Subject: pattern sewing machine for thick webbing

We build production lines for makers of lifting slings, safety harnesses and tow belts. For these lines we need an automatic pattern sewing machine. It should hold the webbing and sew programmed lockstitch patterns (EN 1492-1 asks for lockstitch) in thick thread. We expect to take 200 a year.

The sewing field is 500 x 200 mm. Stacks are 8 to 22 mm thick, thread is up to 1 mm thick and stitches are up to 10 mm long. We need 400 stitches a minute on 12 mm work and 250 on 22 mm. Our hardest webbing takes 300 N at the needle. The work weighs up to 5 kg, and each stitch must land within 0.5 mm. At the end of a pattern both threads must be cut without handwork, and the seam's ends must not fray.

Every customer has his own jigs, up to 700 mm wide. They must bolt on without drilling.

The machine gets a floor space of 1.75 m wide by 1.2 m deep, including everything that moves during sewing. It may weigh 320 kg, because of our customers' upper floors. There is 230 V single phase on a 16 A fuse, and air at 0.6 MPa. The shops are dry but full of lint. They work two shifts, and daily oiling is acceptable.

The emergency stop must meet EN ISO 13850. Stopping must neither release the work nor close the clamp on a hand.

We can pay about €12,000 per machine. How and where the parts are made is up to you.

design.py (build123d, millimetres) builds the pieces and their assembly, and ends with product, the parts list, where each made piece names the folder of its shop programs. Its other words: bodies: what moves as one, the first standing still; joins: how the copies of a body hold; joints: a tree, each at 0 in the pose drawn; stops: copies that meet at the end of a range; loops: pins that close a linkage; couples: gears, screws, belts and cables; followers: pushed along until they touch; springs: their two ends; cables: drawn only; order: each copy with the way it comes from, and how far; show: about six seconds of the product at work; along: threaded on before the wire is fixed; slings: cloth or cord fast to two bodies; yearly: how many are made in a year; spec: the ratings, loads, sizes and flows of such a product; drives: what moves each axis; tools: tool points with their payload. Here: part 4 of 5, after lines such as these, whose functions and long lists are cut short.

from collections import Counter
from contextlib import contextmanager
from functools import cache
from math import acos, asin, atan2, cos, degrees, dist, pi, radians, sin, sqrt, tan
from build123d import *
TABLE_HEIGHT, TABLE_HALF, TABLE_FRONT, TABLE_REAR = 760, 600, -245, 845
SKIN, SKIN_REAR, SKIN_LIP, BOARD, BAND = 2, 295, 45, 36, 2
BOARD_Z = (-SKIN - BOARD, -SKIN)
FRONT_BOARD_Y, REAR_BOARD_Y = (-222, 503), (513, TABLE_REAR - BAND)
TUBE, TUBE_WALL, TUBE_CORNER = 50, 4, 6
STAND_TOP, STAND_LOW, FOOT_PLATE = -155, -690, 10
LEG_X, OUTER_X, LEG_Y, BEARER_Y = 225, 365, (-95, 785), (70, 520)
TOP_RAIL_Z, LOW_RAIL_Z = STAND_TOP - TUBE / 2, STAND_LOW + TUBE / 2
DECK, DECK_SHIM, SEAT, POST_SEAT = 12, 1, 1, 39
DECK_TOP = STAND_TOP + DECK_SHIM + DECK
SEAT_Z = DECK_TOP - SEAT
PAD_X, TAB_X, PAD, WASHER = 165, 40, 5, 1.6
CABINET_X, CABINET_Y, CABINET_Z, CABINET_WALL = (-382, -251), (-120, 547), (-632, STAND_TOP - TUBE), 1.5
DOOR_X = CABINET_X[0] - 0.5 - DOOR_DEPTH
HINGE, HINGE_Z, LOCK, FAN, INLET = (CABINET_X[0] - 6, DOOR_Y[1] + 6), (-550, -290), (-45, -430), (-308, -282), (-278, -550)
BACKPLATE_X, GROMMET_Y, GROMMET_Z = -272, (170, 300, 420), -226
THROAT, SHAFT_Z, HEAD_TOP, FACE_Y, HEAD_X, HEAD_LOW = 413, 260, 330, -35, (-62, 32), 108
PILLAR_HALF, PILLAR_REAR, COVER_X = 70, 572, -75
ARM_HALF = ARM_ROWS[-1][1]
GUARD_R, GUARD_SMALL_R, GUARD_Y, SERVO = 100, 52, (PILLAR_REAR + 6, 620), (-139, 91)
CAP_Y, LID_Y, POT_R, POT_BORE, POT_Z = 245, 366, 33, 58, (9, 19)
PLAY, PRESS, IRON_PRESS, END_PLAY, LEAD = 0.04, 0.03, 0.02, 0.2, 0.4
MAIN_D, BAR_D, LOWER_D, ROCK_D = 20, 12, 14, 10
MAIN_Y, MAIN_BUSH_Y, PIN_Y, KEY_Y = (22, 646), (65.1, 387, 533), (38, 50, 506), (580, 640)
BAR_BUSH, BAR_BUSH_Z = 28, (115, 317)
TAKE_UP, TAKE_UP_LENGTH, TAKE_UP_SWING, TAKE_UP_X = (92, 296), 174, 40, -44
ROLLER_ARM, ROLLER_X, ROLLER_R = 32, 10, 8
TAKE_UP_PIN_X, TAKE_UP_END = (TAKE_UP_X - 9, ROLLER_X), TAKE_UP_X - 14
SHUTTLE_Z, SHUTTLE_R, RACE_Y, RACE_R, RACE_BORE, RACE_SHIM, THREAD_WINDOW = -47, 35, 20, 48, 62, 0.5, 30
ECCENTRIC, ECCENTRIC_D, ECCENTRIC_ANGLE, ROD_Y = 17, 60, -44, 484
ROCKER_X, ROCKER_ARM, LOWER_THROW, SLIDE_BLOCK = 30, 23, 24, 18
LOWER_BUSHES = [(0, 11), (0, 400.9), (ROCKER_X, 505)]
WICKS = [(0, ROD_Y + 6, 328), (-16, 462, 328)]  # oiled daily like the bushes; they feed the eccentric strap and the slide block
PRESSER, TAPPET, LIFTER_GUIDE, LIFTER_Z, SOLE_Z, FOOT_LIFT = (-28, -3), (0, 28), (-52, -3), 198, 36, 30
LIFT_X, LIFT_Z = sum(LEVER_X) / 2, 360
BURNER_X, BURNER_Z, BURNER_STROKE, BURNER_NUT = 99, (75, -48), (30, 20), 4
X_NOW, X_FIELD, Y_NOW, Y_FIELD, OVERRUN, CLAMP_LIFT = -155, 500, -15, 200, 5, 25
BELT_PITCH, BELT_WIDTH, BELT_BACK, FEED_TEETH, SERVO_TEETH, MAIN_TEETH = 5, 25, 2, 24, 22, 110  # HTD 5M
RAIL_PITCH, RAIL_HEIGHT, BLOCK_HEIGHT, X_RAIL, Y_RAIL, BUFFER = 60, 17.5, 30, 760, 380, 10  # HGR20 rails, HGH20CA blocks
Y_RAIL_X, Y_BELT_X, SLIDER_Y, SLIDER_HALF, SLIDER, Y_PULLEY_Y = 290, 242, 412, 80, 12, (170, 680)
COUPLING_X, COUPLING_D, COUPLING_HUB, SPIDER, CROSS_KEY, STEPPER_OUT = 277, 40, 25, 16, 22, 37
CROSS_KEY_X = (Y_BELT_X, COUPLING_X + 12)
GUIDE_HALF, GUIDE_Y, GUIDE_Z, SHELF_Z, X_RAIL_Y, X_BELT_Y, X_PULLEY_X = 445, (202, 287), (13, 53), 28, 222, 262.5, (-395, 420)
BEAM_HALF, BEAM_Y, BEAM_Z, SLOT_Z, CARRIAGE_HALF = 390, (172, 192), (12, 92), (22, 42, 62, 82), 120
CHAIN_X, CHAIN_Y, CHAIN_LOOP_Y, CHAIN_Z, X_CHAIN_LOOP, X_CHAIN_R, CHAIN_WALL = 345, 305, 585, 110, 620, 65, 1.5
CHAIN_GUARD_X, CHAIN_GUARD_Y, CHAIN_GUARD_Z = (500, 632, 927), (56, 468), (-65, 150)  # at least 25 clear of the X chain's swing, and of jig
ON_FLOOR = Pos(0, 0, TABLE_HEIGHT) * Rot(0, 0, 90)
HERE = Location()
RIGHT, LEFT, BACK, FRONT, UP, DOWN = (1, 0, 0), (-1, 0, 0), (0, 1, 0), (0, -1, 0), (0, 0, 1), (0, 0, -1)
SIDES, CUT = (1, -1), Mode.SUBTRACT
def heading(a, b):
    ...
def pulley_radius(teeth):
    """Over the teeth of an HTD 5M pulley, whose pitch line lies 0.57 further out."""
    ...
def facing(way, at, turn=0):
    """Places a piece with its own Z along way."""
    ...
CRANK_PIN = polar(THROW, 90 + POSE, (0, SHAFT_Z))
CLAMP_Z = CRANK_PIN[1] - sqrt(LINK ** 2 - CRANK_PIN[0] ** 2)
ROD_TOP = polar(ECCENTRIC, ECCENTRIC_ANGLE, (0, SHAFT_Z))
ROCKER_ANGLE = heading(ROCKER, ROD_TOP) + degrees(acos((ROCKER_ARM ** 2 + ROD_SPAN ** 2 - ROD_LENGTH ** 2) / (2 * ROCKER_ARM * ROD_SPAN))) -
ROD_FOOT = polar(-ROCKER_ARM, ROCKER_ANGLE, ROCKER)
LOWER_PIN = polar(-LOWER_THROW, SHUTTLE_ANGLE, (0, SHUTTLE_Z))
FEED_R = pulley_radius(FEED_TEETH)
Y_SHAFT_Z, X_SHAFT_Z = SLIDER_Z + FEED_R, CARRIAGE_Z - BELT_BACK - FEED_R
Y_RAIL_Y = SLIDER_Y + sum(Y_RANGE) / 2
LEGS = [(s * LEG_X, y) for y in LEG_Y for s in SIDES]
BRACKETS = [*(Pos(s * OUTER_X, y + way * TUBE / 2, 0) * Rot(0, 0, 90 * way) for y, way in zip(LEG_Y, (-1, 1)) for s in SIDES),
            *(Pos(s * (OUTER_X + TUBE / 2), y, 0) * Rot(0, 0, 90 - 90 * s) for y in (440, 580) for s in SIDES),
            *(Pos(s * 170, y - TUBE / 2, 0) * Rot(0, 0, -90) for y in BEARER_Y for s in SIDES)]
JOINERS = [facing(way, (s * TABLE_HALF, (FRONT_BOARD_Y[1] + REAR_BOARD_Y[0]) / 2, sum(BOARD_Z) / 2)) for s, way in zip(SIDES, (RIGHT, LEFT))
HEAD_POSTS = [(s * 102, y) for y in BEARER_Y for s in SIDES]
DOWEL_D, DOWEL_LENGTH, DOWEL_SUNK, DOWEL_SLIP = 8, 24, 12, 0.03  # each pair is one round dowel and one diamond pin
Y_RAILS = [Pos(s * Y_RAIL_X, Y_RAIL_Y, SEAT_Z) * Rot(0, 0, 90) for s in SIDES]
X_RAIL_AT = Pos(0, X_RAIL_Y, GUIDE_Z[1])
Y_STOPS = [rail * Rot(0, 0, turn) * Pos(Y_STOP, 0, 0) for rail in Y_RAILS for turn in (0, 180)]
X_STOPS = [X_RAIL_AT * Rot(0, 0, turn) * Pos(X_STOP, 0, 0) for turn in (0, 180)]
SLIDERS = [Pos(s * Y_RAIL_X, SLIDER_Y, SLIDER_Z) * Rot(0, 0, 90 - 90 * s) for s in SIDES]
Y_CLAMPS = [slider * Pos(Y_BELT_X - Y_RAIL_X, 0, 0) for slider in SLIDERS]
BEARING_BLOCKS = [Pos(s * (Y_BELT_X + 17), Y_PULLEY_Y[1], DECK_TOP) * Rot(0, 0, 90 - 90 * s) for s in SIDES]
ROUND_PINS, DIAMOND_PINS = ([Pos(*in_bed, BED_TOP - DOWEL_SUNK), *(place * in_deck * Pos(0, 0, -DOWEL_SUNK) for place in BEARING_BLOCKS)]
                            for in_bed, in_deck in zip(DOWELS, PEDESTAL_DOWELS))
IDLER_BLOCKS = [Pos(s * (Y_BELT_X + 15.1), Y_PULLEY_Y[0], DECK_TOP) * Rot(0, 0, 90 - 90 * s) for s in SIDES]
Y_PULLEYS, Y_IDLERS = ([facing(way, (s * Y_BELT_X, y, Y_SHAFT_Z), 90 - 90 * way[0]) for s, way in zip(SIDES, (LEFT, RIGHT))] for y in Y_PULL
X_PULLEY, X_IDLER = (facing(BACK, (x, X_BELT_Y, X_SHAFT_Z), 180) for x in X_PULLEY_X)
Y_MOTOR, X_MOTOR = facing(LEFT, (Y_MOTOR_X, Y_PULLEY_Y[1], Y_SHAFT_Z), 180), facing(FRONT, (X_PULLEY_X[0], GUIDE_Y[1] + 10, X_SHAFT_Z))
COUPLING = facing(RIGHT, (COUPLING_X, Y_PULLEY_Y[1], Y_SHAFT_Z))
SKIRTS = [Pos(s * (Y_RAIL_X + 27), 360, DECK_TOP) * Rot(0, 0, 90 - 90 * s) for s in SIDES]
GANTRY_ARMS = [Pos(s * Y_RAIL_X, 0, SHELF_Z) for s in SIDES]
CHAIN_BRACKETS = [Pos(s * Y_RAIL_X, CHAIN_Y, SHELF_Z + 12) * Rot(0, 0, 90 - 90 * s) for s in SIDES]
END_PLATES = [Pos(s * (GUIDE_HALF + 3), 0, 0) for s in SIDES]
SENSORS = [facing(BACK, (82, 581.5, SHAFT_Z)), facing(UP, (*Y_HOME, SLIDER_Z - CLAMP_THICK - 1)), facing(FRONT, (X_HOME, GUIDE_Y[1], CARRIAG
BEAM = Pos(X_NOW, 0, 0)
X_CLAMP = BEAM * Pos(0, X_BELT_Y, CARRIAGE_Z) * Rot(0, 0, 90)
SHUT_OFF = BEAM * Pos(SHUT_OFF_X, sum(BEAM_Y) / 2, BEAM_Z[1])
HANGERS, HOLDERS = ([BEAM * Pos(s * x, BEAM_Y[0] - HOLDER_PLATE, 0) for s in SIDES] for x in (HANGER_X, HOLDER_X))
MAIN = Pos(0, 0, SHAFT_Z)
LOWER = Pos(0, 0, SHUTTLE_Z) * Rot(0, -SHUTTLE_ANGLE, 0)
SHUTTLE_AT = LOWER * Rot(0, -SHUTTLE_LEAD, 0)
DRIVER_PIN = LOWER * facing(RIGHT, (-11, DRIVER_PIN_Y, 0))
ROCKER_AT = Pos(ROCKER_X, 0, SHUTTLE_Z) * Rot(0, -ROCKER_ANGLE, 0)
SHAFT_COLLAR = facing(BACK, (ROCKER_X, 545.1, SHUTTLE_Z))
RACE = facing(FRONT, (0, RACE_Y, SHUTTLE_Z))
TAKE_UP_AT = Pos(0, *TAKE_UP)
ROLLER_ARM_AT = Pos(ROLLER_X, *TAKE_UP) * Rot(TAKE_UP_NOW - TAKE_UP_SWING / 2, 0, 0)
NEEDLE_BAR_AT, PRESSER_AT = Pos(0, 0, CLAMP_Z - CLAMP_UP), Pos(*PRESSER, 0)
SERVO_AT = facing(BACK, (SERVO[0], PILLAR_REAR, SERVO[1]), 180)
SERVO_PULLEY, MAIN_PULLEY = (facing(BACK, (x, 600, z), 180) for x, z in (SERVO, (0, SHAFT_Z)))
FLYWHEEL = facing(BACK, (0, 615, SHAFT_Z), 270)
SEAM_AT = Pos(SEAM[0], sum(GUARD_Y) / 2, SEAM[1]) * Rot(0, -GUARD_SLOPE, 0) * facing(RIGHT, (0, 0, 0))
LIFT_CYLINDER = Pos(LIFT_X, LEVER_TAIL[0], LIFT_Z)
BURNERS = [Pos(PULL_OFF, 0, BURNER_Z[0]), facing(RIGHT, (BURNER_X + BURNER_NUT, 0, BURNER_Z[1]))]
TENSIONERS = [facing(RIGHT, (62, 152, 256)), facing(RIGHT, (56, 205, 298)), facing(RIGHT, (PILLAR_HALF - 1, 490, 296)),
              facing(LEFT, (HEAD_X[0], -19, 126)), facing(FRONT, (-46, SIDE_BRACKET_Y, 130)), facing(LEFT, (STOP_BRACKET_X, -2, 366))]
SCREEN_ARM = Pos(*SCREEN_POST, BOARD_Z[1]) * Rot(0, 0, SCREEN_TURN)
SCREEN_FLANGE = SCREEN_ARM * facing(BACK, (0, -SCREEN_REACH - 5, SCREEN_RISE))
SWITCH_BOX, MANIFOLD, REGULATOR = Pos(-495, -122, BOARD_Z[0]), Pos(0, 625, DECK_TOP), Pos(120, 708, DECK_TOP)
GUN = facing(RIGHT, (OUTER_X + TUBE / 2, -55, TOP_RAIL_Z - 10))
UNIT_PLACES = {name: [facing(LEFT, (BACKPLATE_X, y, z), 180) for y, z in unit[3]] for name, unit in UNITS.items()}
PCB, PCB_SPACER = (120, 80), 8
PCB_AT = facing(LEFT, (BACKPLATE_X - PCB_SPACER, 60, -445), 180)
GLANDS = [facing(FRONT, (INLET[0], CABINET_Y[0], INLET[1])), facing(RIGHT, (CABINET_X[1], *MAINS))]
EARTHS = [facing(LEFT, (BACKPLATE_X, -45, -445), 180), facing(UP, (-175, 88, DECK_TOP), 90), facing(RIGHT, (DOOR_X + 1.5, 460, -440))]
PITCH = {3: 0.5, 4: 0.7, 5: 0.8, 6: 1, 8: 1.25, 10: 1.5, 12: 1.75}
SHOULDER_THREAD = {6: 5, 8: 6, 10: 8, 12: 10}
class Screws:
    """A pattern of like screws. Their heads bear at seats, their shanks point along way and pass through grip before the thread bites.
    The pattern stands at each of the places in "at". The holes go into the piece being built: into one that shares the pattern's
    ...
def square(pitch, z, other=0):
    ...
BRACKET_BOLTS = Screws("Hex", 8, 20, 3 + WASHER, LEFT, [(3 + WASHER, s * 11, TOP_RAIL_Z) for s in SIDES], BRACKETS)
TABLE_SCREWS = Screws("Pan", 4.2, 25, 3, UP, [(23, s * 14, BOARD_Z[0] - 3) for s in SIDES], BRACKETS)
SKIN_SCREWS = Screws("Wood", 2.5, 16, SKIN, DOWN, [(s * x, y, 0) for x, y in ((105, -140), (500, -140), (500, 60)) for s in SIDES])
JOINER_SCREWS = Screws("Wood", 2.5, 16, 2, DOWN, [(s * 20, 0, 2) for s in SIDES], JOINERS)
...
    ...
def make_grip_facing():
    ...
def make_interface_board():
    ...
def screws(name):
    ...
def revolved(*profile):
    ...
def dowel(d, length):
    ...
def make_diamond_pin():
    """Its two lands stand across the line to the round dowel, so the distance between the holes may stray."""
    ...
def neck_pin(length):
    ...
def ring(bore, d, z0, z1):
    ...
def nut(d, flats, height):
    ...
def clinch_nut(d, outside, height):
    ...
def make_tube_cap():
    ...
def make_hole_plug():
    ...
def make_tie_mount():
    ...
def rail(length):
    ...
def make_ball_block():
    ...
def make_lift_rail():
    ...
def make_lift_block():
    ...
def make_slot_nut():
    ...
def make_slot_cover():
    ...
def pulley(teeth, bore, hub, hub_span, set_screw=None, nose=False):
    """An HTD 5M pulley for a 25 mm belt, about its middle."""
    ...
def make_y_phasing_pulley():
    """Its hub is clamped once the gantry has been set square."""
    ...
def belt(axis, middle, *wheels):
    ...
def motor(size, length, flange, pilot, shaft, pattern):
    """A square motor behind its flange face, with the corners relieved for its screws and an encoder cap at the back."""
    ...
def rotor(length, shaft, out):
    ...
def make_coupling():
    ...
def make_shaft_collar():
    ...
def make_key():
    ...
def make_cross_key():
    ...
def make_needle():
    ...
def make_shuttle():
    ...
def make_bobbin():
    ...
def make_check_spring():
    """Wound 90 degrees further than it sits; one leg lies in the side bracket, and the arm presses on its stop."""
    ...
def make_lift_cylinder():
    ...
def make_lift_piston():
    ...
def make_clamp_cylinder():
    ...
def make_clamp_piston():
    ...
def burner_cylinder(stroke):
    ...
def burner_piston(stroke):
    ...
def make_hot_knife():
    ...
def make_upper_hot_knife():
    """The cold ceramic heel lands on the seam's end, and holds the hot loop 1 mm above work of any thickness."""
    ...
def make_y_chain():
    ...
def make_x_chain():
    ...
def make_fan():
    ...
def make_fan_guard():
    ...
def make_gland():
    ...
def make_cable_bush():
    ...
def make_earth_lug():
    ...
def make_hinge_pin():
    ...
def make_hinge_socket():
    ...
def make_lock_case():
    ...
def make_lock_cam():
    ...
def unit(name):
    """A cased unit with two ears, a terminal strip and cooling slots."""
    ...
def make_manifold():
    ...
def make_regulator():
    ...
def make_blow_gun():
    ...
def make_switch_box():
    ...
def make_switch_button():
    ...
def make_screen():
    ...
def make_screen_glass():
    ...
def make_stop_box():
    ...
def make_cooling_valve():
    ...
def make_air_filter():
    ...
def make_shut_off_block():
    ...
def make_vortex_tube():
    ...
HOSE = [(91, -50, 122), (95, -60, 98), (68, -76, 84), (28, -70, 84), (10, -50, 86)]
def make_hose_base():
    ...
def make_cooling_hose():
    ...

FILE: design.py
# ---------------------------------------------------------------- assembly

SLOT_SCREWS = (BEAM_SCREWS, FEED_PLATE_SCREWS, HANGER_SCREWS, HOLDER_SCREWS, X_CHAIN_SCREWS, SHUT_OFF_SCREWS)
RIVET_NUTS = [place for pattern in STAND_SCREWS for place in pattern.nuts()]
CLINCH_NUTS = [place for pattern in UNIT_SCREWS.values() for place in pattern.nuts(2)]
DISCS = (Pos(0, 0, 7.2) * Rot(180, 0, 0), Pos(0, 0, 7.2))
PLUGS = [facing(way, (way[0] * (x if x == PILLAR_HALF else ARM_HALF), y, z)) for x, y, z in ARM_SIDE_HOLES for way in (RIGHT, LEFT)]
BLACK_PLUGS, WHITE_PLUGS = [PLUGS[0], PLUGS[3], facing(RIGHT, PEEP_HOLE)], [*PLUGS[1:3], *PLUGS[4:]]
SPRING_SEATS = {"ring": [seat * Rot(180, 0, 0) for seat in RING_SCREWS.places], "tension": [place * Pos(0, 0, 9.7) for place in TENSIONERS]}
SPRING_WAY = Vector(0, SPRING_EYE[0] - SPRING_ANCHOR[0], SPRING_EYE[1] - SPRING_ANCHOR[1]).normalized()
SPRING_ENDS = [Vector(TAKE_UP_X - 12, *at) + SPRING_WAY * 2 * side for at, side in zip((SPRING_ANCHOR, SPRING_EYE), SIDES)]


def each(piece, places):
    return [place * piece for place in places]


if __name__ == "__main__":
    assembly = Compound(children=[
        *each(make_leg(), [Pos(x, y, (STAND_TOP - TUBE + STAND_LOW + FOOT_PLATE) / 2) for x, y in LEGS]),  # Leg
        *each(make_foot_plate(), [Pos(x, y, STAND_LOW) for x, y in LEGS]),  # Foot plate
        *each(make_end_rail(), [Pos(0, y, TOP_RAIL_Z) * Rot(0, 0, turn) for y, turn in zip(LEG_Y, (0, 180))]),  # End rail
        *each(make_top_side_rail(), [Pos(s * OUTER_X, sum(LEG_Y) / 2, TOP_RAIL_Z) * Rot(0, 90 - 90 * s, 0) for s in SIDES]),  # Top side rail
        *each(make_bearer(), [Pos(0, y, TOP_RAIL_Z) for y in BEARER_Y]),  # Bearer
        *each(make_low_side_rail(), [Pos(s * LEG_X, sum(LEG_Y) / 2, LOW_RAIL_Z) for s in SIDES]),  # Low side rail
        *each(make_low_cross_rail(), [Pos(0, y, LOW_RAIL_Z) for y in (*LEG_Y, BEARER_Y[1])]),  # Low cross rail
        Pos(0, BEARER_Y[1], (STAND_TOP + STAND_LOW) / 2) * make_centre_post(),  # Centre post-1
        *each(make_tube_cap(), [facing(way, (way[0] * (OUTER_X + TUBE / 2), y, TOP_RAIL_Z)) for y in LEG_Y for way in (RIGHT, LEFT)]),  # Tube cap
        *each(revolved((0, 0), (30, 0), (30, 6), (12, 16), (6, 16), (6, 95), (0, 95)), [Pos(x, y, -TABLE_HEIGHT) for x, y in LEGS]),  # Levelling foot
        *each(nut(12, 18, 10.8), [Pos(x, y, STAND_LOW - 10.8) for x, y in LEGS]),  # Nut M12
        *each(revolved((4.2, 0), (6, 0), (5.5, 0.5), (5.5, TUBE_WALL), (6.7, TUBE_WALL), (6.7, 6), (5.5, 6), (5.5, 15), (4, 15), (4, 7), (4.2, 7)), RIVET_NUTS),  # Rivet nut
        HERE * make_deck(),  # Deck-1
        *each(ring(9, 24, -DECK - DECK_SHIM, -DECK), DECK_SCREWS.places),  # Deck shim
        *each(make_rail_pad(), [Pos(s * PAD_X, LEG_Y[0], STAND_TOP) for s in SIDES]),  # Rail pad
        *each(make_rail_tab(), [Pos(s * TAB_X, LEG_Y[0], STAND_TOP) for s in SIDES]),  # Rail tab
        *each(ring(8.4, 16, 0, WASHER), [seat * Pos(0, 0, -WASHER) for seat in BRACKET_BOLTS.places]),  # Washer M8
        *each(make_table_bracket(), BRACKETS),  # Table bracket
        HERE * make_front_board(),  # Front board-1
        HERE * make_rear_board(),  # Rear board-1
        *each(make_front_band(), [facing(RIGHT, (s * (TABLE_HALF - BAND / 2), FRONT_BOARD_Y[1], sum(BOARD_Z) / 2), 180) for s in SIDES]),  # Front band
        *each(make_side_band(), [facing(RIGHT, (s * (TABLE_HALF - BAND / 2), REAR_BOARD_Y[0], sum(BOARD_Z) / 2)) for s in SIDES]),  # Side band
        facing(FRONT, (-TABLE_HALF, TABLE_REAR - BAND / 2, sum(BOARD_Z) / 2)) * make_rear_band(),  # Rear band-1
        *each(make_joiner(), JOINERS),  # Joiner
        HERE * make_table_skin(),  # Table skin-1
        SCREEN_ARM * make_screen_arm(),  # Screen arm-1
        *each(make_screen_flange(), [SCREEN_ARM, SCREEN_FLANGE]),  # Screen flange
        SCREEN_FLANGE * make_screen(),  # Screen-1
        SCREEN_FLANGE * make_screen_glass(),  # Screen glass-1
        SWITCH_BOX * make_switch_box(),  # Switch box-1
        SWITCH_BOX * Pos(-18, 0, 0) * make_switch_button(),  # Off button-1
        SWITCH_BOX * Pos(18, 0, 0) * make_switch_button(),  # On button-1
        MANIFOLD * make_manifold(),  # Valve manifold-1
        REGULATOR * make_regulator(),  # Air regulator-1
        GUN * make_blow_gun(),  # Blow gun-1

        HERE * make_cabinet_shell(),  # Cabinet shell-1
        HERE * make_cabinet_roof(),  # Cabinet roof-1
        HERE * make_cabinet_floor(),  # Cabinet floor-1
        HERE * make_door_frame(),  # Door frame-1
        HERE * make_backplate(),  # Backplate-1
        *each(clinch_nut(4, 7.9, 2), CLINCH_NUTS),  # Clinch nut M4
        *each(clinch_nut(3, 6.3, 1.5), PCB_SCREWS.nuts(2)),  # Clinch nut M3
        HERE * make_door(),  # Door-1
        *each(make_hinge_pin(), [Pos(*HINGE, z) for z in HINGE_Z]),  # Hinge pin
        *each(make_hinge_socket(), [Pos(*HINGE, z) for z in HINGE_Z]),  # Hinge socket
        facing(LEFT, (DOOR_X, *LOCK), 180) * make_lock_case(),  # Lock case-1
        facing(LEFT, (DOOR_X, *LOCK), 180) * make_lock_cam(),  # Lock cam-1
        facing(RIGHT, (DOOR_X + 1.5, *LOCK)) * nut(19, 22, 3),  # Lock nut-1
        FAN_AT * make_fan(),  # Fan-1
        FAN_AT * make_fan_guard(),  # Fan guard-1
        *each(nut(4, 7, 5), FAN_SCREWS.nuts()),  # Fan nut
        *each(make_gland(), GLANDS),  # Gland
        *each(nut(12, 18, 6), [place * Pos(0, 0, -CABINET_WALL - 6) for place in GLANDS]),  # Gland nut
        *each(revolved((11, -4), (13.5, -4), (15, -CABINET_WALL), (14, -CABINET_WALL), (14, 0), (17, 0), (17, 2.5), (11, 2.5)),
              [facing(RIGHT, (CABINET_X[1], y, GROMMET_Z)) for y in GROMMET_Y]),  # Grommet
        *each(unit("Servo drive"), UNIT_PLACES["Servo drive"]),  # Servo drive
        *each(unit("Stepper drive"), UNIT_PLACES["Stepper drive"]),  # Stepper drive
        *each(unit("Controller"), UNIT_PLACES["Controller"]),  # Controller
        *each(unit("Stepper supply"), UNIT_PLACES["Stepper supply"]),  # Stepper supply
        *each(unit("Logic supply"), UNIT_PLACES["Logic supply"]),  # Logic supply
        *each(unit("Burner transformer"), UNIT_PLACES["Burner transformer"]),  # Burner transformer
        *each(unit("Mains filter"), UNIT_PLACES["Mains filter"]),  # Mains filter
        *each(unit("Contactor"), UNIT_PLACES["Contactor"]),  # Contactor
        *each(unit("Breaker"), UNIT_PLACES["Breaker"]),  # Breaker
        *each(unit("Safety relay"), UNIT_PLACES["Safety relay"]),  # Safety relay
        *each(revolved((0, 0), (4, 0), (4, 1), (2.5, 1), (2.5, 12), (0, 12)), EARTHS),  # Earth stud
        *each(make_earth_lug(), EARTHS),  # Earth lug
        SCREEN_ARM * make_cable_bush(),  # Cable bush-1
        PCB_AT * make_interface_board(),  # Interface board-1
        *each(ring(3.2, 6, -PCB_SPACER - 1.6, -1.6), PCB_SCREWS.places),  # Board spacer

        *each(make_head_post(), [Pos(x, y, SEAT_Z) for x, y in HEAD_POSTS]),  # Head post
        HERE * make_bed(),  # Bed-1
        HERE * make_arm(),  # Arm-1
        *each(dowel(DOWEL_D, DOWEL_LENGTH), ROUND_PINS),  # Dowel
        *each(make_diamond_pin(), DIAMOND_PINS),  # Diamond pin
        facing(BACK, (0, MAIN_BUSH_Y[0], SHAFT_Z)) * make_front_bush(),  # Front bush-1
        facing(BACK, (0, MAIN_BUSH_Y[1], SHAFT_Z)) * make_main_bush(),  # Main bush-1
        facing(BACK, (0, MAIN_BUSH_Y[2], SHAFT_Z)) * make_rear_bush(),  # Rear bush-1
        *each(ring(0, 7.2, -14.5, -2.5), [Pos(at) for at in WICKS]),  # Oil wick
        *each(make_bar_bush(), [*(Pos(*at, z) for z in BAR_BUSH_Z for at in ((0, 0), PRESSER)), Pos(*TAPPET, BAR_BUSH_Z[1])]),  # Bar bush
        *each(make_lower_bush(), [facing(BACK, (x, y, SHUTTLE_Z)) for x, y in LOWER_BUSHES]),  # Lower bush
        MAIN * make_main_shaft(),  # Main shaft-1
        MAIN * make_needle_crank(),  # Needle crank-1
        MAIN * make_take_up_cam(),  # Take-up cam-1
        MAIN * make_eccentric(),  # Eccentric-1
        *each(dowel(6, 32), [facing(RIGHT, (-16, y, SHAFT_Z)) for y in PIN_Y]),  # Cross pin
        MAIN * make_key(),  # Key-1
        MAIN_PULLEY * pulley(MAIN_TEETH, MAIN_D, 44, (-25.9, -15), MAIN_PULLEY_SCREW),  # Main pulley-1
        facing(FRONT, (82, 585, SHAFT_Z)) * ring(0, 8, 0, 2),  # Needle-up magnet-1
        FLYWHEEL * make_flywheel(),  # Flywheel-1
        SERVO_AT * motor(80, 120, 8, 70, 19, SERVO_SCREWS),  # Servo-1
        SERVO_AT * rotor(120, 19, 35),  # Servo rotor-1
        SERVO_PULLEY * pulley(SERVO_TEETH, 19, 32, (-25, -15), SERVO_PULLEY_SCREW),  # Servo pulley-1
        HERE * belt("Y", 600, (0, SHAFT_Z, pulley_radius(MAIN_TEETH)), (*SERVO, pulley_radius(SERVO_TEETH))),  # Main belt-1
        facing(FRONT, (CRANK_PIN[0], MAIN_Y[0] - 0.1, CRANK_PIN[1]), heading(CRANK_PIN, (0, CLAMP_Z))) * make_needle_link(),  # Needle link-1
        Pos(0, 0, CLAMP_Z) * make_needle_clamp(),  # Needle clamp-1
        NEEDLE_BAR_AT * make_needle_bar(),  # Needle bar-1
        NEEDLE_BAR_AT * make_needle(),  # Needle-1
        Pos(0, 0, HEAD_TOP) * make_bar_guard(),  # Bar guard-1

        facing(FRONT, (ROD_TOP[0], ROD_Y + 12.1, ROD_TOP[1]), heading(ROD_TOP, ROD_FOOT)) * make_pillar_rod(),  # Pillar rod-1
        ROCKER_AT * make_rocker(),  # Rocker-1
        facing(FRONT, (ROCKER_X, 558, SHUTTLE_Z)) * make_rocker_shaft(),  # Rocker shaft-1
        SHAFT_COLLAR * make_shaft_collar(),  # Shaft collar-1
        facing(BACK, (ROCKER_X, ROD_Y, SHUTTLE_Z)) * make_rocker_sleeve(),  # Rocker sleeve-1
        facing(FRONT, (LOWER_PIN[0], 468, LOWER_PIN[1]), ROCKER_ANGLE) * make_slide_block(),  # Slide block-1
        LOWER * make_lower_crank(),  # Lower crank-1
        facing(BACK, (LOWER_PIN[0], 441.5, LOWER_PIN[1])) * dowel(10, 26),  # Lower crank pin-1
        LOWER * make_lower_shaft(),  # Lower shaft-1
        SHUTTLE_AT * make_shuttle_driver(),  # Shuttle driver-1
        DRIVER_PIN * dowel(4, 22),  # Driver pin-1
        SHUTTLE_AT * make_shuttle(),  # Shuttle-1
        facing(FRONT, (0, -10.1, SHUTTLE_Z)) * make_bobbin(),  # Bobbin-1
        RACE * make_shuttle_race(),  # Shuttle race-1
        RACE * make_race_shim(),  # Race shim-1
        RACE * Pos(0, 0, 28) * make_race_ring(),  # Race ring-1
        *each(make_ring_spring(), SPRING_SEATS["ring"]),  # Ring spring
        HERE * make_needle_plate(),  # Needle plate-1

        TAKE_UP_AT * make_take_up_lever(),  # Take-up lever-1
        facing(RIGHT, (TAKE_UP_END, *TAKE_UP)) * make_take_up_shaft(),  # Take-up shaft-1
        *each(dowel(4, 20), [TAKE_UP_AT * Pos(x, 0, -10) for x in TAKE_UP_PIN_X]),  # Take-up pin
        *each(make_thrust_washer(), [facing(RIGHT, (x, *TAKE_UP)) for x in (TAKE_UP_X - 2, ROLLER_X - 7.9)]),  # Thrust washer
        ROLLER_ARM_AT * make_roller_arm(),  # Roller arm-1
        ROLLER_ARM_AT * facing(FRONT, (0, -ROLLER_ARM - 0.1, 0)) * make_cam_roller(),  # Cam roller-1
        facing(LEFT, (TAKE_UP_X - 2, *SPRING_EYE)) * neck_pin(14),  # Spring pin-1
        facing(LEFT, (TAKE_UP_X + 6, *SPRING_ANCHOR)) * neck_pin(22),  # Anchor pin-1
        Plane(SPRING_ENDS[0], z_dir=SPRING_WAY).location * make_take_up_spring(),  # Take-up spring-1
        *each(ring(0, 5, -38, 0), [place * Pos(0, 0, 30) for place in TENSIONERS]),  # Tension stud
        *each(make_tension_post(), TENSIONERS),  # Tension post
        *each(nut(5, 8, 4.7), [*(place * Pos(0, 0, 2) for place in EARTHS), *CLEVIS_BOLT.nuts()]),  # Nut M5
        *each(make_tension_wheel(), [TENSIONERS[0] * side for side in DISCS]),  # Tension wheel
        *each(make_tension_disc(), [place * side for place in TENSIONERS[1:] for side in DISCS]),  # Tension disc
        *each(make_tension_spring(), SPRING_SEATS["tension"]),  # Tension spring
        *each(make_thumb_nut(), [place * Pos(0, 0, 17.7) for place in TENSIONERS[2:]]),  # Thumb nut
        *each(make_barrel_nut(), [place * Pos(0, 0, 17.7) for place in TENSIONERS[:2]]),  # Barrel nut
        TENSIONERS[4] * Rot(0, 0, CHECK_ANGLE) * make_check_spring(),  # Check spring-1
        CHECK_STOP * Pos(0, 0, -4.5) * dowel(3, 10),  # Check stop-1
        HERE * make_thread_guide(),  # Thread guide-1

        PRESSER_AT * make_presser_bar(),  # Presser bar-1
        HERE * make_presser_foot(),  # Presser foot-1
        Pos(*PRESSER, LIFTER_Z + 7) * make_presser_collar(),  # Presser collar-1
        Pos(*PRESSER, LIFTER_Z + 21) * make_presser_spring(),  # Presser spring-1
        HERE * make_hop_bracket(),  # Hop bracket-1
        Pos(*TAPPET, TAPPET_Z) * make_hop_tappet(),  # Hop tappet-1
        HOP_ROLLER_AT * Pos(0, 0, -5) * dowel(3, 10),  # Hop axle-1
        HOP_ROLLER_AT * Pos(0, 0, -2) * ring(3, 5.2, 0, 4),  # Hop roller inner ring-1
        HOP_ROLLER_AT * Pos(0, 0, -2) * revolved((2.65, 0.3), (4, 0.3), (4, 0), (5, 0), (5, 4), (4, 4), (4, 3.7), (2.65, 3.7)),  # Hop roller-1
        HERE * make_lifter(),  # Lifter-1
        Pos(*LIFTER_GUIDE, 112) * dowel(8, 100),  # Lifter guide-1
        HERE * make_lift_link(),  # Lift link-1
        HERE * make_lift_lever(),  # Lift lever-1
        HERE * make_cylinder_plate(),  # Cylinder plate-1
        *each(make_cylinder_post(), [seat * Pos(0, 0, HEAD_TOP - LIFT_Z) for seat in CYLINDER_PLATE_SCREWS.places]),  # Cylinder post
        LIFT_CYLINDER * make_lift_cylinder(),  # Lift cylinder-1
        LIFT_CYLINDER * make_lift_piston(),  # Lift piston-1

        HERE * make_face_plate(),  # Face plate-1
        HERE * make_take_up_guard(),  # Take-up guard-1
        HERE * make_cheek_plate(),  # Cheek plate-1
        HERE * make_spring_guard(),  # Spring guard-1
        HERE * make_crank_guard(),  # Crank guard-1
        HERE * make_pocket_cover(),  # Pocket cover-1
        HERE * make_pillar_cover(),  # Pillar cover-1
        HERE * make_arm_lid(),  # Arm lid-1
        Pos(0, LID_Y, HEAD_TOP + 2) * revolved((1, -6), (2.5, -6), (3.05, -4), (3.05, 0), (5, 0), (5, 14, 1.5), (1, 14)),  # Breather-1
        *each(make_hole_plug(), BLACK_PLUGS),  # Black plug
        *each(make_hole_plug(), WHITE_PLUGS),  # White plug
        HERE * make_name_plate(),  # Name plate-1
        Pos(0, CAP_Y + 4, HEAD_TOP) * make_oil_pot(),  # Oil pot-1
        Pos(0, CAP_Y + 4, HEAD_TOP + POT_Z[0]) * ring(0, POT_BORE, 0, 6.5),  # Pot felt-1
        Pos(0, CAP_Y + 4, HEAD_TOP + POT_Z[1]) * make_pot_lid(),  # Pot lid-1
        HERE * make_motor_plate(),  # Motor plate-1
        HERE * make_guard_rim(),  # Guard rim-1
        SEAM_AT * make_seam_strap(),  # Seam strap-1
        HERE * make_guard_back(),  # Guard back-1
        *each(make_guard_post(), [facing(BACK, (x, GUARD_Y[0], z)) for x, z in GUARD_POSTS]),  # Guard post
        HERE * make_motor_housing(),  # Motor housing-1
        HERE * make_louvre_plate(),  # Louvre plate-1
        HERE * make_stop_bracket(),  # Stop bracket-1
        HERE * make_stop_box(),  # Stop box-1
        facing(FRONT, (-64, -28, 408)) * revolved((0, 0), (12, 0), (20, 5), (20, 13, 3), (8, 16), (0, 16)),  # Stop button-1
        facing(BACK, (-60, 39, 418)) * revolved((0, 0), (7, 0), (7, 4, 1), (0, 4)),  # Reset button-1
        HERE * make_side_bracket(),  # Side bracket-1
        HERE * make_burner_block(),  # Burner block-1
        HERE * make_burner_shield(),  # Burner shield-1
        BURNERS[0] * burner_cylinder(BURNER_STROKE[0]),  # Upper burner cylinder-1
        BURNERS[0] * burner_piston(BURNER_STROKE[0]),  # Upper burner piston-1
        BURNERS[0] * make_upper_hot_knife(),  # Upper hot knife-1
        BURNERS[1] * burner_cylinder(BURNER_STROKE[1]),  # Burner cylinder-1
        BURNERS[1] * burner_piston(BURNER_STROKE[1]),  # Burner piston-1
        BURNERS[1] * make_hot_knife(),  # Hot knife-1
        *each(nut(8, 13, BURNER_NUT), [place * Pos(0, 0, -BURNER_NUT) for place in BURNERS]),  # Cylinder nut
        *each(nut(4, 7, 2), [place * Pos(0, 0, -23) for place in BURNERS]),  # Rod nut
        HERE * make_cooling_valve(),  # Cooling valve-1
        HERE * make_air_filter(),  # Air filter-1
        HERE * make_vortex_tube(),  # Vortex tube-1
        HERE * make_hose_base(),  # Hose base-1
        HERE * make_cooling_hose(),  # Cooling hose-1
        facing(BACK, (HOSE[-1][0], -45, HOSE[-1][2])) * revolved((0, 0), (7.5, 0), (7.5, 10), (2.5, 32), (1.5, 32), (1.5, 4), (0, 4)),  # Nozzle-1
        *each(ring(0, 8, -40, 0), SENSORS),  # Proximity switch
        *each(nut(8, 13, 4), [place * Pos(0, 0, -back) for place, back in zip(SENSORS, (13.5, 36, 12))]),  # Switch nut
        HERE * make_switch_plate(),  # Switch plate-1

        *each(rail(Y_RAIL), Y_RAILS),  # Y rail
        X_RAIL_AT * rail(X_RAIL),  # X rail-1
        *each(make_ball_block(), [*(place * Pos(SLIDER_Y - Y_RAIL_Y + s * 40, 0, 0) for place in Y_RAILS for s in SIDES),
                                  *(X_RAIL_AT * Pos(X_NOW + s * 80, 0, 0) for s in SIDES)]),  # Ball block
        *each(make_stop_block(), Y_STOPS + X_STOPS),  # Stop block
        *each(revolved((0, -10), (3, -10), (3, 0), (7, 0), (6, BUFFER), (0, BUFFER)), [place * facing(LEFT, (0, 0, 36)) for place in Y_STOPS + X_STOPS]),  # Buffer
        *each(make_slider(), SLIDERS),  # Slider
        *each(make_gantry_post(), SLIDERS),  # Gantry post
        *each(make_belt_clamp(), [*Y_CLAMPS, X_CLAMP]),  # Belt clamp
        *each(make_bearing_block(), BEARING_BLOCKS),  # Bearing block
        *each(ring(15, 20.4, 0, 9), [place * facing(RIGHT, (0, 0, Y_SHAFT_Z - DECK_TOP)) for place in BEARING_BLOCKS]),  # Bearing inner ring
        *each(revolved((10.25, 0.3), (13.5, 0.3), (13.5, 0), (16, 0), (16, 9), (13.5, 9), (13.5, 8.7), (10.25, 8.7)),
              [place * facing(RIGHT, (0, 0, Y_SHAFT_Z - DECK_TOP)) for place in BEARING_BLOCKS]),  # Bearing outer ring
        *each(make_idler_block(), IDLER_BLOCKS),  # Idler block
        Pos(0, Y_PULLEY_Y[1], Y_SHAFT_Z) * make_cross_shaft(),  # Cross shaft-1
        *each(make_cross_key(), [Pos(x, Y_PULLEY_Y[1], Y_SHAFT_Z) for x in CROSS_KEY_X]),  # Cross key
        COUPLING * make_coupling(),  # Coupling-1
        Y_PULLEYS[0] * pulley(FEED_TEETH, 15, 28, (15, 25), Y_PULLEY_SCREWS, nose=True),  # Y pulley-1
        Y_PULLEYS[1] * make_y_phasing_pulley(),  # Y phasing pulley-1
        X_PULLEY * pulley(FEED_TEETH, 14, 28, (15, 25), X_PULLEY_SCREW),  # X pulley-1
        *each(pulley(FEED_TEETH, 12, 28, (15, 25)), [*Y_IDLERS, X_IDLER]),  # Idler
        *each(belt("X", 0, *[(y, Y_SHAFT_Z, FEED_R) for y in Y_PULLEY_Y]), [Pos(s * Y_BELT_X, 0, 0) for s in SIDES]),  # Y belt
        HERE * belt("Y", X_BELT_Y, *[(x, X_SHAFT_Z, FEED_R) for x in X_PULLEY_X]),  # X belt-1
        Y_MOTOR * motor(86, 184, 12, 73, 14, Y_MOTOR_SCREWS),  # Y stepper-1
        Y_MOTOR * rotor(184, 14, STEPPER_OUT),  # Y stepper rotor-1
        X_MOTOR * motor(86, 150, 12, 73, 14, X_MOTOR_SCREWS),  # X stepper-1
        X_MOTOR * rotor(150, 14, STEPPER_OUT),  # X stepper rotor-1
        Y_MOTOR * make_y_motor_plate(),  # Y motor plate-1
        *each(make_belt_skirt(), SKIRTS),  # Belt skirt
        HERE * make_coupling_guard(),  # Coupling guard-1
        *each(make_gantry_arm(), GANTRY_ARMS),  # Gantry arm
        HERE * make_x_guide(),  # X guide-1
        *each(make_end_plate(), END_PLATES),  # End plate
        HERE * make_pulley_hood(),  # Pulley hood-1
        HERE * make_x_motor_plate(),  # X motor plate-1
        HERE * make_idler_plate(),  # Idler plate-1
        HERE * make_chain_shelf(),  # Chain shelf-1
        *each(make_chain_bracket(), CHAIN_BRACKETS),  # Chain bracket
        *each(make_y_chain(), [Pos(s * CHAIN_X, 0, 0) for s in SIDES]),  # Y cable chain
        HERE * make_x_chain(),  # X cable chain-1
        HERE * make_chain_guard(),  # Chain guard-1
        *each(make_guard_cheek(), [Pos(0, y, 0) for y in (CHAIN_GUARD_Y[0] - 1.5, CHAIN_GUARD_Y[1])]),  # Guard cheek

        BEAM * make_beam(),  # Beam-1
        *each(make_slot_cover(), [BEAM * Pos(0, 0, z) for z in SLOT_Z]),  # Slot cover
        *each(make_tie_mount(), [BEAM * Pos(-BEAM_HALF, sum(BEAM_Y) / 2, z + 10) for z in SLOT_Z[::2]]),  # Tie mount
        BEAM * make_carriage(),  # Carriage-1
        SHUT_OFF * make_shut_off_block(),  # Shut-off block-1
        *each(make_slot_nut(), [Plane(mouth, x_dir=RIGHT, z_dir=-way).location for p in SLOT_SCREWS for mouth, way in p.axes(HERE, p.grip)]),  # Slot nut
        *each(make_cylinder_hanger(), HANGERS),  # Cylinder hanger
        *each(make_clamp_cylinder(), HANGERS),  # Clamp cylinder
        *each(make_clamp_piston(), HANGERS),  # Clamp piston
        *each(make_holder_plate(), HOLDERS),  # Holder plate
        *each(make_lift_rail(), HOLDERS),  # Lift rail
        *each(make_lift_block(), HOLDERS),  # Lift block
        *each(make_frame_shoe(), HOLDERS),  # Frame shoe
        BEAM * make_work_frame(),  # Work frame-1
        BEAM * make_feed_plate(),  # Feed plate-1
        BEAM * make_slide_film(),  # Slide film-1
        BEAM * make_grip_facing(),  # Grip facing-1

        *screws("Button screw M4x12"),  # Button screw M4x12
        *screws("Button screw M4x14"),  # Button screw M4x14
        *screws("Button screw M4x35"),  # Button screw M4x35
        *screws("Button screw M4x6"),  # Button screw M4x6
        *screws("Button screw M4x8"),  # Button screw M4x8
        *screws("Button screw M5x10"),  # Button screw M5x10
        *screws("Button screw M5x12"),  # Button screw M5x12
        *screws("Button screw M5x16"),  # Button screw M5x16
        *screws("Button screw M5x50"),  # Button screw M5x50
        *screws("Button screw M5x6"),  # Button screw M5x6
        *screws("Button screw M5x8"),  # Button screw M5x8
        *screws("Button screw M6x6"),  # Button screw M6x6
        *screws("Cap screw M10x20"),  # Cap screw M10x20
        *screws("Cap screw M10x35"),  # Cap screw M10x35
        *screws("Cap screw M12x140"),  # Cap screw M12x140
        *screws("Cap screw M3x14"),  # Cap screw M3x14
        *screws("Cap screw M4x12"),  # Cap screw M4x12
        *screws("Cap screw M4x16"),  # Cap screw M4x16
        *screws("Cap screw M5x10"),  # Cap screw M5x10
        *screws("Cap screw M5x12"),  # Cap screw M5x12
        *screws("Cap screw M5x16"),  # Cap screw M5x16
        *screws("Cap screw M5x20"),  # Cap screw M5x20
        *screws("Cap screw M6x14"),  # Cap screw M6x14
        *screws("Cap screw M6x16"),  # Cap screw M6x16
        *screws("Cap screw M6x20"),  # Cap screw M6x20
        *screws("Cap screw M6x25"),  # Cap screw M6x25
        *screws("Cap screw M6x35"),  # Cap screw M6x35
        *screws("Cap screw M6x40"),  # Cap screw M6x40
        *screws("Cap screw M8x20"),  # Cap screw M8x20
        *screws("Cap screw M8x25"),  # Cap screw M8x25
        *screws("Cap screw M8x30"),  # Cap screw M8x30
        *screws("Countersunk screw M4x12"),  # Countersunk screw M4x12
        *screws("Hex screw M8x20"),  # Hex screw M8x20
        *screws("Pan screw 4.2x25"),  # Pan screw 4.2x25
        *screws("Set screw M4x4"),  # Set screw M4x4
        *screws("Set screw M5x5"),  # Set screw M5x5
        *screws("Set screw M5x6"),  # Set screw M5x6
        *screws("Set screw M5x8"),  # Set screw M5x8
        *screws("Set screw M6x10"),  # Set screw M6x10
        *screws("Set screw M6x8"),  # Set screw M6x8
        *screws("Shoulder screw 10x12"),  # Shoulder screw 10x12
        *screws("Shoulder screw 10x8"),  # Shoulder screw 10x8
        *screws("Shoulder screw 12x40"),  # Shoulder screw 12x40
        *screws("Shoulder screw 6x12"),  # Shoulder screw 6x12
        *screws("Shoulder screw 6x16"),  # Shoulder screw 6x16
        *screws("Shoulder screw 8x5"),  # Shoulder screw 8x5
        *screws("Shoulder screw 8x6"),  # Shoulder screw 8x6
        *screws("Wood screw 2.5x16"),  # Wood screw 2.5x16
    ])
    assembly.location = ON_FLOOR


# ---------------------------------------------------------------- product

def made(material, finish, *names):
    return {name: {"folder": name.lower().replace(" ", "_").replace("-", "_"), "material": material, "finish": finish} for name in names}


def bought(name, finish, material=None, grams=None, threads=(), **more):
    facts = {"bought": name, "finish": finish, "material": material, "grams": grams, "threads": list(threads), **more}
    return {key: value for key, value in facts.items() if value}


def thread(male, d, start, end, pitch=0):
    return {"male": male, "d": d, "pitch": pitch or PITCH[d], "from": list(start), "to": list(end)}


def on_z(male, d, start, end, pitch=0):
    return [thread(male, d, (0, 0, start), (0, 0, end), pitch)]


def takes(pattern, depth):
    return [thread(False, pattern.d, mouth, mouth + way * depth) for mouth, way in pattern.axes(None, pattern.grip)]

def screw_piece(p):
    if p.kind == "Shoulder":
        end = -p.length - END_PLAY
        return bought(f"precision shoulder screw 12.9, {p.d} x {p.length}, thread M{SHOULDER_THREAD[p.d]}, {p.d} long", "blackened steel", "steel",
                      threads=on_z(True, SHOULDER_THREAD[p.d], end, end - p.d))
    standard = {"Cap": "ISO4762 M", "Button": "ISO7380 M", "Countersunk": "ISO10642 M", "Set": "ISO4026 M", "Hex": "ISO4017 M", "Wood": "WOOD ", "Pan": "TAPPING "}
    short_grip = p.kind in ("Cap", "Button", "Hex") and any(like.grip < p.d for like in Screws.patterns if like.name == p.name)
    return {"bought": f"{standard[p.kind]}{p.d}x{p.length}" + " with thread lock patch" * short_grip}


def spot(x, y, z):
    return [round(v, 3) for v in (ON_FLOOR * Pos(x, y, z)).position]


def toward(way):
    return [round(v, 6) for v in Vector(way).rotate(Axis.Z, ON_FLOOR.orientation.Z)]


def copies(*items):
    """Copy names from names of single pieces, (name, numbers...) and screw patterns."""
    names = []
    for item in items:
        if isinstance(item, Screws):
            names += item.copies
        elif isinstance(item, tuple):
            names += [f"{item[0]}-{k}" for k in item[1:]]
        else:
            names.append(item if item[0] == "@" or item.rpartition("-")[2].isdigit() else item + "-1")
    return names


def first(name, count):
    return (name, *range(1, count + 1))


def put(way, travel, *items):
    return {"put": copies(*items), "from": toward(way), "travel": travel}


def lead(path, *items):
    return {"put": copies(*items), "path": [toward(move) for move in path]}


def start(*items):
    return {"put": copies(*items)}


def laced(*items):
    return {"put": copies(*items), "in_place": "threaded"}


def drive_in(*patterns, only=slice(None), via=()):
    """A step for each way that the patterns' screws go in; via lists the moves that bring them before their holes."""
    steps = {}
    for p in patterns:
        for name, place in list(zip(p.copies, p.places))[only]:
            way, travel = Plane(place).z_dir, p.length + 2 + p.d * (p.kind == "Shoulder")
            steps.setdefault((id(p), *toward(way)), lead([way * travel, *via]) if via else put(way, travel))["put"].append(name)
    return list(steps.values())


def one_by_one(pattern):
    return [step for k in range(len(pattern.copies)) for step in drive_in(pattern, only=slice(k, k + 1))]


def group(name, *steps):
    return {"group": name, "steps": list(steps)}


def joint(name, kind, on, at, axis, span=None, **more):
    return {"name": name, "type": kind, "on": on, "moves": name, "at": spot(*at), "axis": toward(axis), **({"range": list(span)} if span else {}), **more}


def joined(how, base, *items):
    return [[name, *copies(base), how] for name in copies(*items)]


def tensioner_steps(k):
    way = Plane(TENSIONERS[k - 1]).z_dir
    discs = [("Tension wheel", n) for n in (1, 2)] if k == 1 else [("Tension disc", 2 * k - n) for n in (3, 2)]
    knob = ("Barrel nut", k) if k < 3 else ("Thumb nut", k - 2)
    return [put(way, 35, item) for item in (("Tension stud", k), ("Tension post", k), *["Check spring"] * (k == 5), *discs, ("Tension spring", k), knob)]


def earth_steps(k, way):
    return [put(way, 20, (name, k)) for name in ("Earth stud", "Earth lug", "Nut M5")]


def slider_steps(k, out):
    name = f"slider {k}"
    return [put(BACK, 310, ("Ball block", 2 * k - 1, 2 * k)),
            group(name, start(("Slider", k)), put(UP, 10, ("Gantry post", k)), *drive_in(POST_SCREWS, only=slice(2 * k - 2, 2 * k))), put(UP, 60, "@" + name),
            group(f"idler {k}", start(("Idler block", k)), put(-Vector(out), 10, ("Idler", k)), *drive_in(Y_AXLES, only=slice(k - 1, k))), put(UP, 80, f"@idler {k}")]


def bearing_steps(k, out, travel):
    """The bearing is pressed into its block on the bench; a sleeve on the inner ring then pushes both onto the shaft."""
    name = f"bearing {k}"
    return [group(name, start(("Bearing block", k)), put(-Vector(out), 12, ("Bearing inner ring", k), ("Bearing outer ring", k))), put(out, travel, "@" + name)]


WHITE, BLACK, AMBER = "#e8e6dd paint", "#1c1c1e paint", "#d9a21f paint"
STEEL, DARK, ALLOY, BRONZE, ZINC, RUBBER = "steel", "blackened steel", "aluminium", "bronze", "zinc steel", "black rubber"
Y_TORQUE, X_TORQUE = 12, 8
Y_STEPPER, X_STEPPER = (f"closed-loop stepper motor NEMA 34, {torque} N m, 60 V 6 A, keyed, 1000-line encoder" for torque in (Y_TORQUE, X_TORQUE))
SERVO_MOTOR = "AC servo motor 80 mm, 230 V 1000 W, 3.18 N m, 3000 rpm, keyed, with encoder"
Y_FORCE, X_FORCE = (round(2000 * pi * torque / (FEED_TEETH * BELT_PITCH)) for torque in (Y_TORQUE, X_TORQUE))
SLOT_NUTS = first("Slot nut", sum(len(p.copies) for p in SLOT_SCREWS))

PIECES = {
    **made("mild steel S235", WHITE, "Leg", "Foot plate", "End rail", "Top side rail", "Bearer", "Low side rail", "Low cross rail", "Centre post", "Deck",
           "Table bracket", "Screen arm", "Screen flange", "Motor plate", "Lift lever", "Pillar cover", "Take-up guard", "Rail pad", "Rail tab", "Seam strap"),
    **made("steel DC01", WHITE, "Cabinet shell", "Cabinet roof", "Cabinet floor", "Door frame", "Backplate", "Door", "Face plate", "Cheek plate", "Arm lid",
           "Guard rim", "Guard back", "Motor housing", "Louvre plate", "Burner shield", "Belt skirt", "Coupling guard", "Pocket cover",
           "Chain guard", "Guard cheek"),
    **made("steel DC01", "chrome", "Thread guide"),
    **made("steel DC01", BLACK, "Joiner", "Spring guard", "Crank guard", "Pulley hood"),
    **made("mild steel S235", BLACK, "Stop bracket", "Chain shelf"),
    **made("mild steel S235", ZINC, "Chain bracket"),
    **made("mild steel S235", "#55565a paint", "Side bracket"),
    **made("mild steel S235", DARK, "Lift link"),
    **made("plywood", "#dcdcd2 paint", "Front board", "Rear board"),
    **made("ABS", "#c98a22 plastic", "Front band", "Side band", "Rear band"),
    **made("stainless steel 304", "stainless steel", "Table skin", "Feed plate", "Race shim"),
    **made("cast iron", WHITE, "Arm", "Bed"),
    **made("cast iron", "#a9a8a0 paint", "Flywheel"),
    **made("ductile iron", DARK, "Pillar rod"),
    **made("phosphor bronze", BRONZE, "Front bush", "Main bush", "Rear bush", "Bar bush", "Lower bush", "Needle link", "Slide block", "Thrust washer", "Lifter"),
    **made("hardened shaft steel", STEEL, "Main shaft", "Lower shaft", "Cross shaft", "Needle bar", "Presser bar", "Take-up shaft", "Hop tappet", "Rocker shaft"),
    **made("alloy steel 42CrMo4", DARK, "Needle crank", "Take-up cam", "Eccentric", "Needle clamp", "Rocker", "Lower crank", "Shuttle driver",
           "Shuttle race", "Roller arm", "Presser foot", "Cam roller"),
    **made("steel C45", "chrome", "Take-up lever", "Needle plate", "Race ring"),
    **made("free-cutting steel 11SMnPb30", DARK, "Head post", "Bar guard", "Rocker sleeve", "Tension wheel", "Tension disc", "Thumb nut", "Presser collar",
           "Barrel nut", "Hop bracket", "Tension post"),
    **made("spring steel", STEEL, "Ring spring", "Take-up spring", "Tension spring", "Presser spring"),
    **made("aluminium 6061-T6", ALLOY, "Cylinder plate", "Cylinder post", "Oil pot", "Pot lid", "Guard post", "Burner block", "Slider", "Gantry post", "Belt clamp",
           "Bearing block", "Idler block", "Y motor plate", "Gantry arm", "Carriage", "Cylinder hanger", "Holder plate"),
    **made("aluminium 6061-T6", "#34343a paint", "Stop block", "End plate", "X motor plate", "Idler plate", "Frame shoe", "Switch plate"),
    **made("mild steel S235", AMBER, "Work frame"),
    **made("aluminium 6063-T6", ALLOY, "X guide", "Beam"),
    **made("aluminium 5052-H32", ALLOY, "Name plate"),
    **made("FR4", "green", "Interface board"),
    "Tube cap": bought("square tube plug 50 x 50", "#e8e6dd plastic", "HDPE"),
    "Black plug": bought("hole plug 6.5", "black plastic", "HDPE"), "White plug": bought("hole plug 6.5, white", "#e8e6dd plastic", "HDPE"),
    "Breather": bought("breather cap for a 6 mm hole", "white plastic", "PA6"), "Tie mount": bought("push-in cable tie mount", "white plastic", "PA6"),
    "Deck shim": bought("laminated levelling shim 9 x 24, peeled to 0.05", STEEL, "steel"), "Washer M8": {"bought": "ISO7089 M8"},
    "Slide film": bought("self-adhesive UHMW-PE slide film 0.25 with primed back, trimmed to the plate", "white plastic", "HDPE"),
    "Grip facing": bought("self-adhesive rubber grip tape 0.5, trimmed to the window", RUBBER, "rubber"),
    "Levelling foot": bought("levelling foot 60, stem M12 x 80", ZINC, "steel", 190, on_z(True, 12, 16, 95)),
    "Nut M12": {"bought": "ISO4032 M12"}, "Nut M5": {"bought": "ISO4032 M5"}, "Tension stud": {"bought": "ROD M5x38"},
    "Switch nut": {"bought": "ISO4035 M8x1"}, "Fan nut": {"bought": "ISO10511 M4"}, "Clinch nut M4": {"bought": "CLINCH M4"}, "Clinch nut M3": {"bought": "CLINCH M3"},
    "Rivet nut": bought("knurled blind rivet nut M8, small countersunk head, grip 3 to 5.5", ZINC, "steel", threads=on_z(False, 8, 7, 15), set=True),
    "Gland": {"bought": "GLAND M12", "finish": "black plastic"}, "Gland nut": {"bought": "ISO4035 M12x1.5"},
    "Dowel": {"bought": "ISO2338 8x24"}, "Cross pin": {"bought": "ISO2338 6x32"}, "Lower crank pin": {"bought": "ISO2338 10x26"},
    "Diamond pin": bought("diamond locating pin 8 m6 x 24 with shoulder, hardened and ground", STEEL, "steel"),
    "Spring pin": bought("grooved pin with neck DIN 1469 4 x 14", STEEL, "steel"), "Anchor pin": bought("grooved pin with neck DIN 1469 4 x 22", STEEL, "steel"),
    "Lifter guide": {"bought": "ISO2338 8x100"}, "Driver pin": {"bought": "ISO2338 4x22"}, "Hop axle": {"bought": "ISO2338 3x10"}, "Check stop": {"bought": "ISO2338 3x10"},
    "Hop roller inner ring": {"bought": "BEARING 623"}, "Hop roller": {"bought": "BEARING 623"},
    "Check spring": bought("thread check spring class 7, wire 0.8", STEEL, "spring steel", flexible=True),
    "Oil wick": bought("felt wick 7 x 12", "white felt", "felt"), "Pot felt": bought("felt pad 58 x 6.5", "white felt", "felt"),
    "Take-up pin": {"bought": "ISO2338 4x20"}, "Needle-up magnet": {"bought": "MAGNET 8x2"},
    "Bearing inner ring": {"bought": "BEARING 6002"}, "Bearing outer ring": {"bought": "BEARING 6002"},
    "Shaft collar": bought("shaft collar DIN 705 A 14", STEEL, "steel", threads=takes(SHAFT_COLLAR_SCREW, 5.5)),
    "Key": bought("parallel key DIN 6885 A 6 x 6 x 60", STEEL, "steel"), "Cross key": bought("parallel key DIN 6885 A 5 x 5 x 22", STEEL, "steel"),
    "Screen": bought("touch panel, 24 V 8 W, with USB and swivel mount", "#f2f2f2 plastic", "ABS", 750, takes(SCREEN_SCREWS, 9)),
    "Screen glass": bought("touch panel, 24 V 8 W, with USB and swivel mount", "#56606e plastic", "glass", 40),
    "Switch box": bought("push-button mains switch 230 V 16 A", "#d8d8d4 plastic", "ABS", 190),
    "Off button": bought("push-button mains switch 230 V 16 A", "#c0281e plastic", "ABS", 5),
    "On button": bought("push-button mains switch 230 V 16 A", "#1f8a5a plastic", "ABS", 5),
    "Stop box": bought("emergency stop station 22 mm, 2 NC contacts 24 V, with reset button", "black plastic", "ABS", 90, takes(STOP_BOX_SCREWS, 11)),
    "Stop button": bought("emergency stop station 22 mm, 2 NC contacts 24 V, with reset button", "#d8403c plastic", "ABS", 15),
    "Reset button": bought("emergency stop station 22 mm, 2 NC contacts 24 V, with reset button", "#2a56b8 plastic", "ABS", 3),
    "Valve manifold": bought("manifold of five 5/2 solenoid valves, one of them bistable, 24 V 2.5 W each", ALLOY, "aluminium", 750),
    "Shut-off block": bought("block of two 2/2 solenoid valves, shut without current within 20 ms, tight both ways, 24 V 2.5 W each", ALLOY, "aluminium", 150),
    "Air regulator": bought("filter regulator G1/4, 0.6 MPa, with bracket and quick-coupling plug", ALLOY, "aluminium", 280),
    "Blow gun": bought("air blow gun with hanging eye", "#d8403c plastic", "acetal (POM)", 70),
    "Hinge pin": bought("weld-on barrel hinge 10 x 50", WHITE, "mild steel S235"), "Hinge socket": bought("weld-on barrel hinge 10 x 50", WHITE, "mild steel S235"),
    "Lock case": bought("quarter-turn cabinet lock with detent", "chrome", "zinc", 90, on_z(True, 19, 0, -12, 1)),
    "Lock nut": bought("back nut M19 x 1", ZINC, "steel", threads=on_z(False, 19, 0, 3, 1)), "Lock cam": bought("quarter-turn cabinet lock with detent", DARK, "steel", 35),
    "Fan": bought("fan 80 x 80 x 25, 24 V 2 W", "black plastic", "PBT-GF30", 85),
    "Fan guard": bought("wire finger guard 80", "chrome", "steel"),
    "Grommet": bought("rubber grommet for a 28 hole", RUBBER, "rubber"),
    "Earth stud": bought("earth weld stud M5 x 12", ZINC, "mild steel S235", threads=on_z(True, 5, 1, 12)),
    "Earth lug": bought("earth ring lug M5 with toothed lock washer", ZINC, "copper"),
    "Cable bush": bought("snap-in cable bush for a 24 hole in 5 mm plate", "black plastic", "PA6"),
    "Board spacer": bought("nylon spacer 3.2 x 6 x 8", "white plastic", "PA6"),
    "Servo drive": bought("servo drive 230 V 1000 W, 7.6 A, peak 23 A, with quick-stop input and braking resistor", "dark grey plastic", "aluminium", 1400),
    "Stepper drive": bought("closed-loop stepper drive 24 to 80 V, 8 A", "black plastic", "aluminium", 580),
    "Controller": bought("pattern sewing controller, three axes, 24 V 10 W", ZINC, "steel", 900),
    "Stepper supply": bought("power supply 230 V to 60 V 10 A, fused", ALLOY, "aluminium", 1300),
    "Logic supply": bought("power supply 230 V to 24 V 4.5 A, fused", ALLOY, "aluminium", 350),
    "Burner transformer": bought("transformer 230 V to 3 V 20 A with solid-state relay and thermal fuse", DARK, "steel", 1300),
    "Mains filter": bought("mains filter 230 V 16 A", ZINC, "steel", 250),
    "Contactor": bought("contactor 230 V 18 A, coil 24 V, with mirror contact", "grey plastic", "PA6", 380),
    "Safety relay": bought("two-channel safety relay 24 V 3 W, monitored reset, instant and 0.5 s delayed contacts 6 A", "#e2c21e plastic", "PA6", 230),
    "Breaker": bought("two-pole circuit breaker C16, 230 V", "white plastic", "PA6", 220),
    "Servo": bought(SERVO_MOTOR, BLACK, "aluminium", 2000), "Servo rotor": bought(SERVO_MOTOR, STEEL, "steel", 900),
    "Y stepper": bought(Y_STEPPER, BLACK, "steel", 3900), "Y stepper rotor": bought(Y_STEPPER, STEEL, "steel", 1700),
    "X stepper": bought(X_STEPPER, BLACK, "steel", 2900), "X stepper rotor": bought(X_STEPPER, STEEL, "steel", 1200),
    "Main pulley": bought("timing pulley HTD 5M, 110 teeth, keyed bore 20", DARK, "steel", threads=takes(MAIN_PULLEY_SCREW, 12)),
    "Servo pulley": bought("timing pulley HTD 5M, 22 teeth, keyed bore 19", DARK, "steel", threads=takes(SERVO_PULLEY_SCREW, 6.5)),
    "Y pulley": bought("timing pulley HTD 5M, 24 teeth, keyed bore 15", ALLOY, "aluminium", threads=takes(Y_PULLEY_SCREWS, 6.5)),
    "X pulley": bought("timing pulley HTD 5M, 24 teeth, keyed bore 14", ALLOY, "aluminium", threads=takes(X_PULLEY_SCREW, 7)),
    "Idler": bought("idler pulley HTD 5M, 24 teeth, with sealed ball bearings, bore 12", ALLOY, "aluminium", 130),
    "Main belt": bought("timing belt HTD 790-5M-25", RUBBER, "rubber"),
    "Y belt": bought("timing belt HTD 5M-25, cut to 1140", RUBBER, "rubber"), "X belt": bought("timing belt HTD 5M-25, cut to 1750", RUBBER, "rubber"),
    "Coupling": bought("backlash-free jaw coupling size 19, 40 x 66, 21 N m, steel hubs with keyed bores 14 and 15", DARK, "steel", 420,
                       [t for p in COUPLING_SCREWS for t in takes(p, 12.5)]),
    # This pulley is locked last, with both belts tight and the gantry square
    "Y phasing pulley": bought("timing pulley HTD 5M, 24 teeth, with clamp hub, bore 15", ALLOY, "aluminium", threads=takes(Y_PHASING_SCREW, 10)),
    "Y rail": bought("linear guide rail HGR20 x 380", STEEL, "steel"), "X rail": bought("linear guide rail HGR20 x 760", STEEL, "steel"),
    "Ball block": bought("linear guide ball block HGH20CA", STEEL, "steel", 300, [thread(False, 5, at, (*at[:2], at[2] - 7)) for at in square(36, BLOCK_HEIGHT, 32)]),
    "Lift rail": bought("linear guide rail EGR15U x 84", STEEL, "steel"),
    "Lift block": bought("linear guide ball block EGH15CA", STEEL, "steel", 150, takes(SHOE_SCREWS, 6)),
    "Buffer": bought("rubber buffer 14 x 10 with M6 stud", RUBBER, "rubber", 8, on_z(True, 6, 0, -10)),
    "Slot cover": bought("cover strip for slot 6", "#d9dce0 plastic", "PP"),
    "Slot nut": bought("T-slot nut M5, slot 6", ZINC, "steel", threads=on_z(False, 5, -0.8, -5.2)),
    "Proximity switch": bought("proximity sensor M8 x 40, 2 mm on all metals, 24 V NPN", "chrome", "brass", 20, on_z(True, 8, 0, -40, 1)),
    "Y cable chain": bought("one-piece band cable chain 20 x 30, R56", "black plastic", "PP", flexible=True),
    "X cable chain": bought("one-piece band cable chain 20 x 30, R65", "black plastic", "PP", flexible=True),
    "Needle": bought("sewing needle system 1000, size 280", "chrome", "steel"),
    "Shuttle": bought("barrel shuttle class 7, with bobbin", "chrome", "steel"), "Bobbin": bought("barrel shuttle class 7, with bobbin", STEEL, "steel"),
    "Lift cylinder": bought("compact air cylinder, bore 32, stroke 25, with clevis", ALLOY, "aluminium", 190, takes(CYLINDER_SCREWS, 11)),
    "Lift piston": bought("compact air cylinder, bore 32, stroke 25, with clevis", STEEL, "steel", 70),
    "Clamp cylinder": bought("compact air cylinder, bore 20, stroke 25", ALLOY, "aluminium", 110, takes(FRAME_CYLINDER_SCREWS, 10)),
    "Clamp piston": bought("compact air cylinder, bore 20, stroke 25", STEEL, "steel", 30, takes(CLAMP_ROD_SCREWS, 10)),
    "Burner cylinder": bought("non-rotating air cylinder, bore 10, stroke 20", "stainless steel", "steel", 25, on_z(True, 8, 0, -12, 1)),
    "Burner piston": bought("non-rotating air cylinder, bore 10, stroke 20", STEEL, "steel", 8, on_z(True, 4, -18, -33)),
    "Upper burner cylinder": bought("non-rotating air cylinder, bore 10, stroke 30", "stainless steel", "steel", 28, on_z(True, 8, 0, -12, 1)),
    "Upper burner piston": bought("non-rotating air cylinder, bore 10, stroke 30", STEEL, "steel", 9, on_z(True, 4, -18, -33)),
    "Upper hot knife": bought("thread burner 3 V 30 W in ceramic holder with heel", "#c9b45a plastic", "ceramic", 10, on_z(False, 4, -23, -35)),
    "Cylinder nut": {"bought": "ISO4035 M8x1"}, "Rod nut": {"bought": "ISO4035 M4"},
    "Hot knife": bought("thread burner 3 V 30 W in ceramic holder", "#c9b45a plastic", "ceramic", 18, on_z(False, 4, -23, -33)),
    "Cooling valve": bought("2/2 solenoid valve 24 V 3 W", "black plastic", "PA6", 140, takes(VALVE_SCREWS, 12)),
    "Air filter": bought("in-line air filter with throttle", "white plastic", "aluminium", 60, takes(FILTER_SCREWS, 12)),
    "Vortex tube": bought("vortex tube needle cooler with foot", DARK, "steel", 210, takes(COOLER_SCREWS, 10)),
    "Hose base": bought("jointed coolant hose 1/4 inch with base and nozzle", "#e8782a plastic", "acetal (POM)", 12, takes(HOSE_SCREWS, 12)),
    "Cooling hose": bought("jointed coolant hose 1/4 inch with base and nozzle", "#3c34b4 plastic", "acetal (POM)", 16),
    "Nozzle": bought("jointed coolant hose 1/4 inch with base and nozzle", "#e8782a plastic", "acetal (POM)", 3),
    **{p.name: screw_piece(p) for p in Screws.patterns},
}

BODIES = {
    "frame": copies("Arm"),
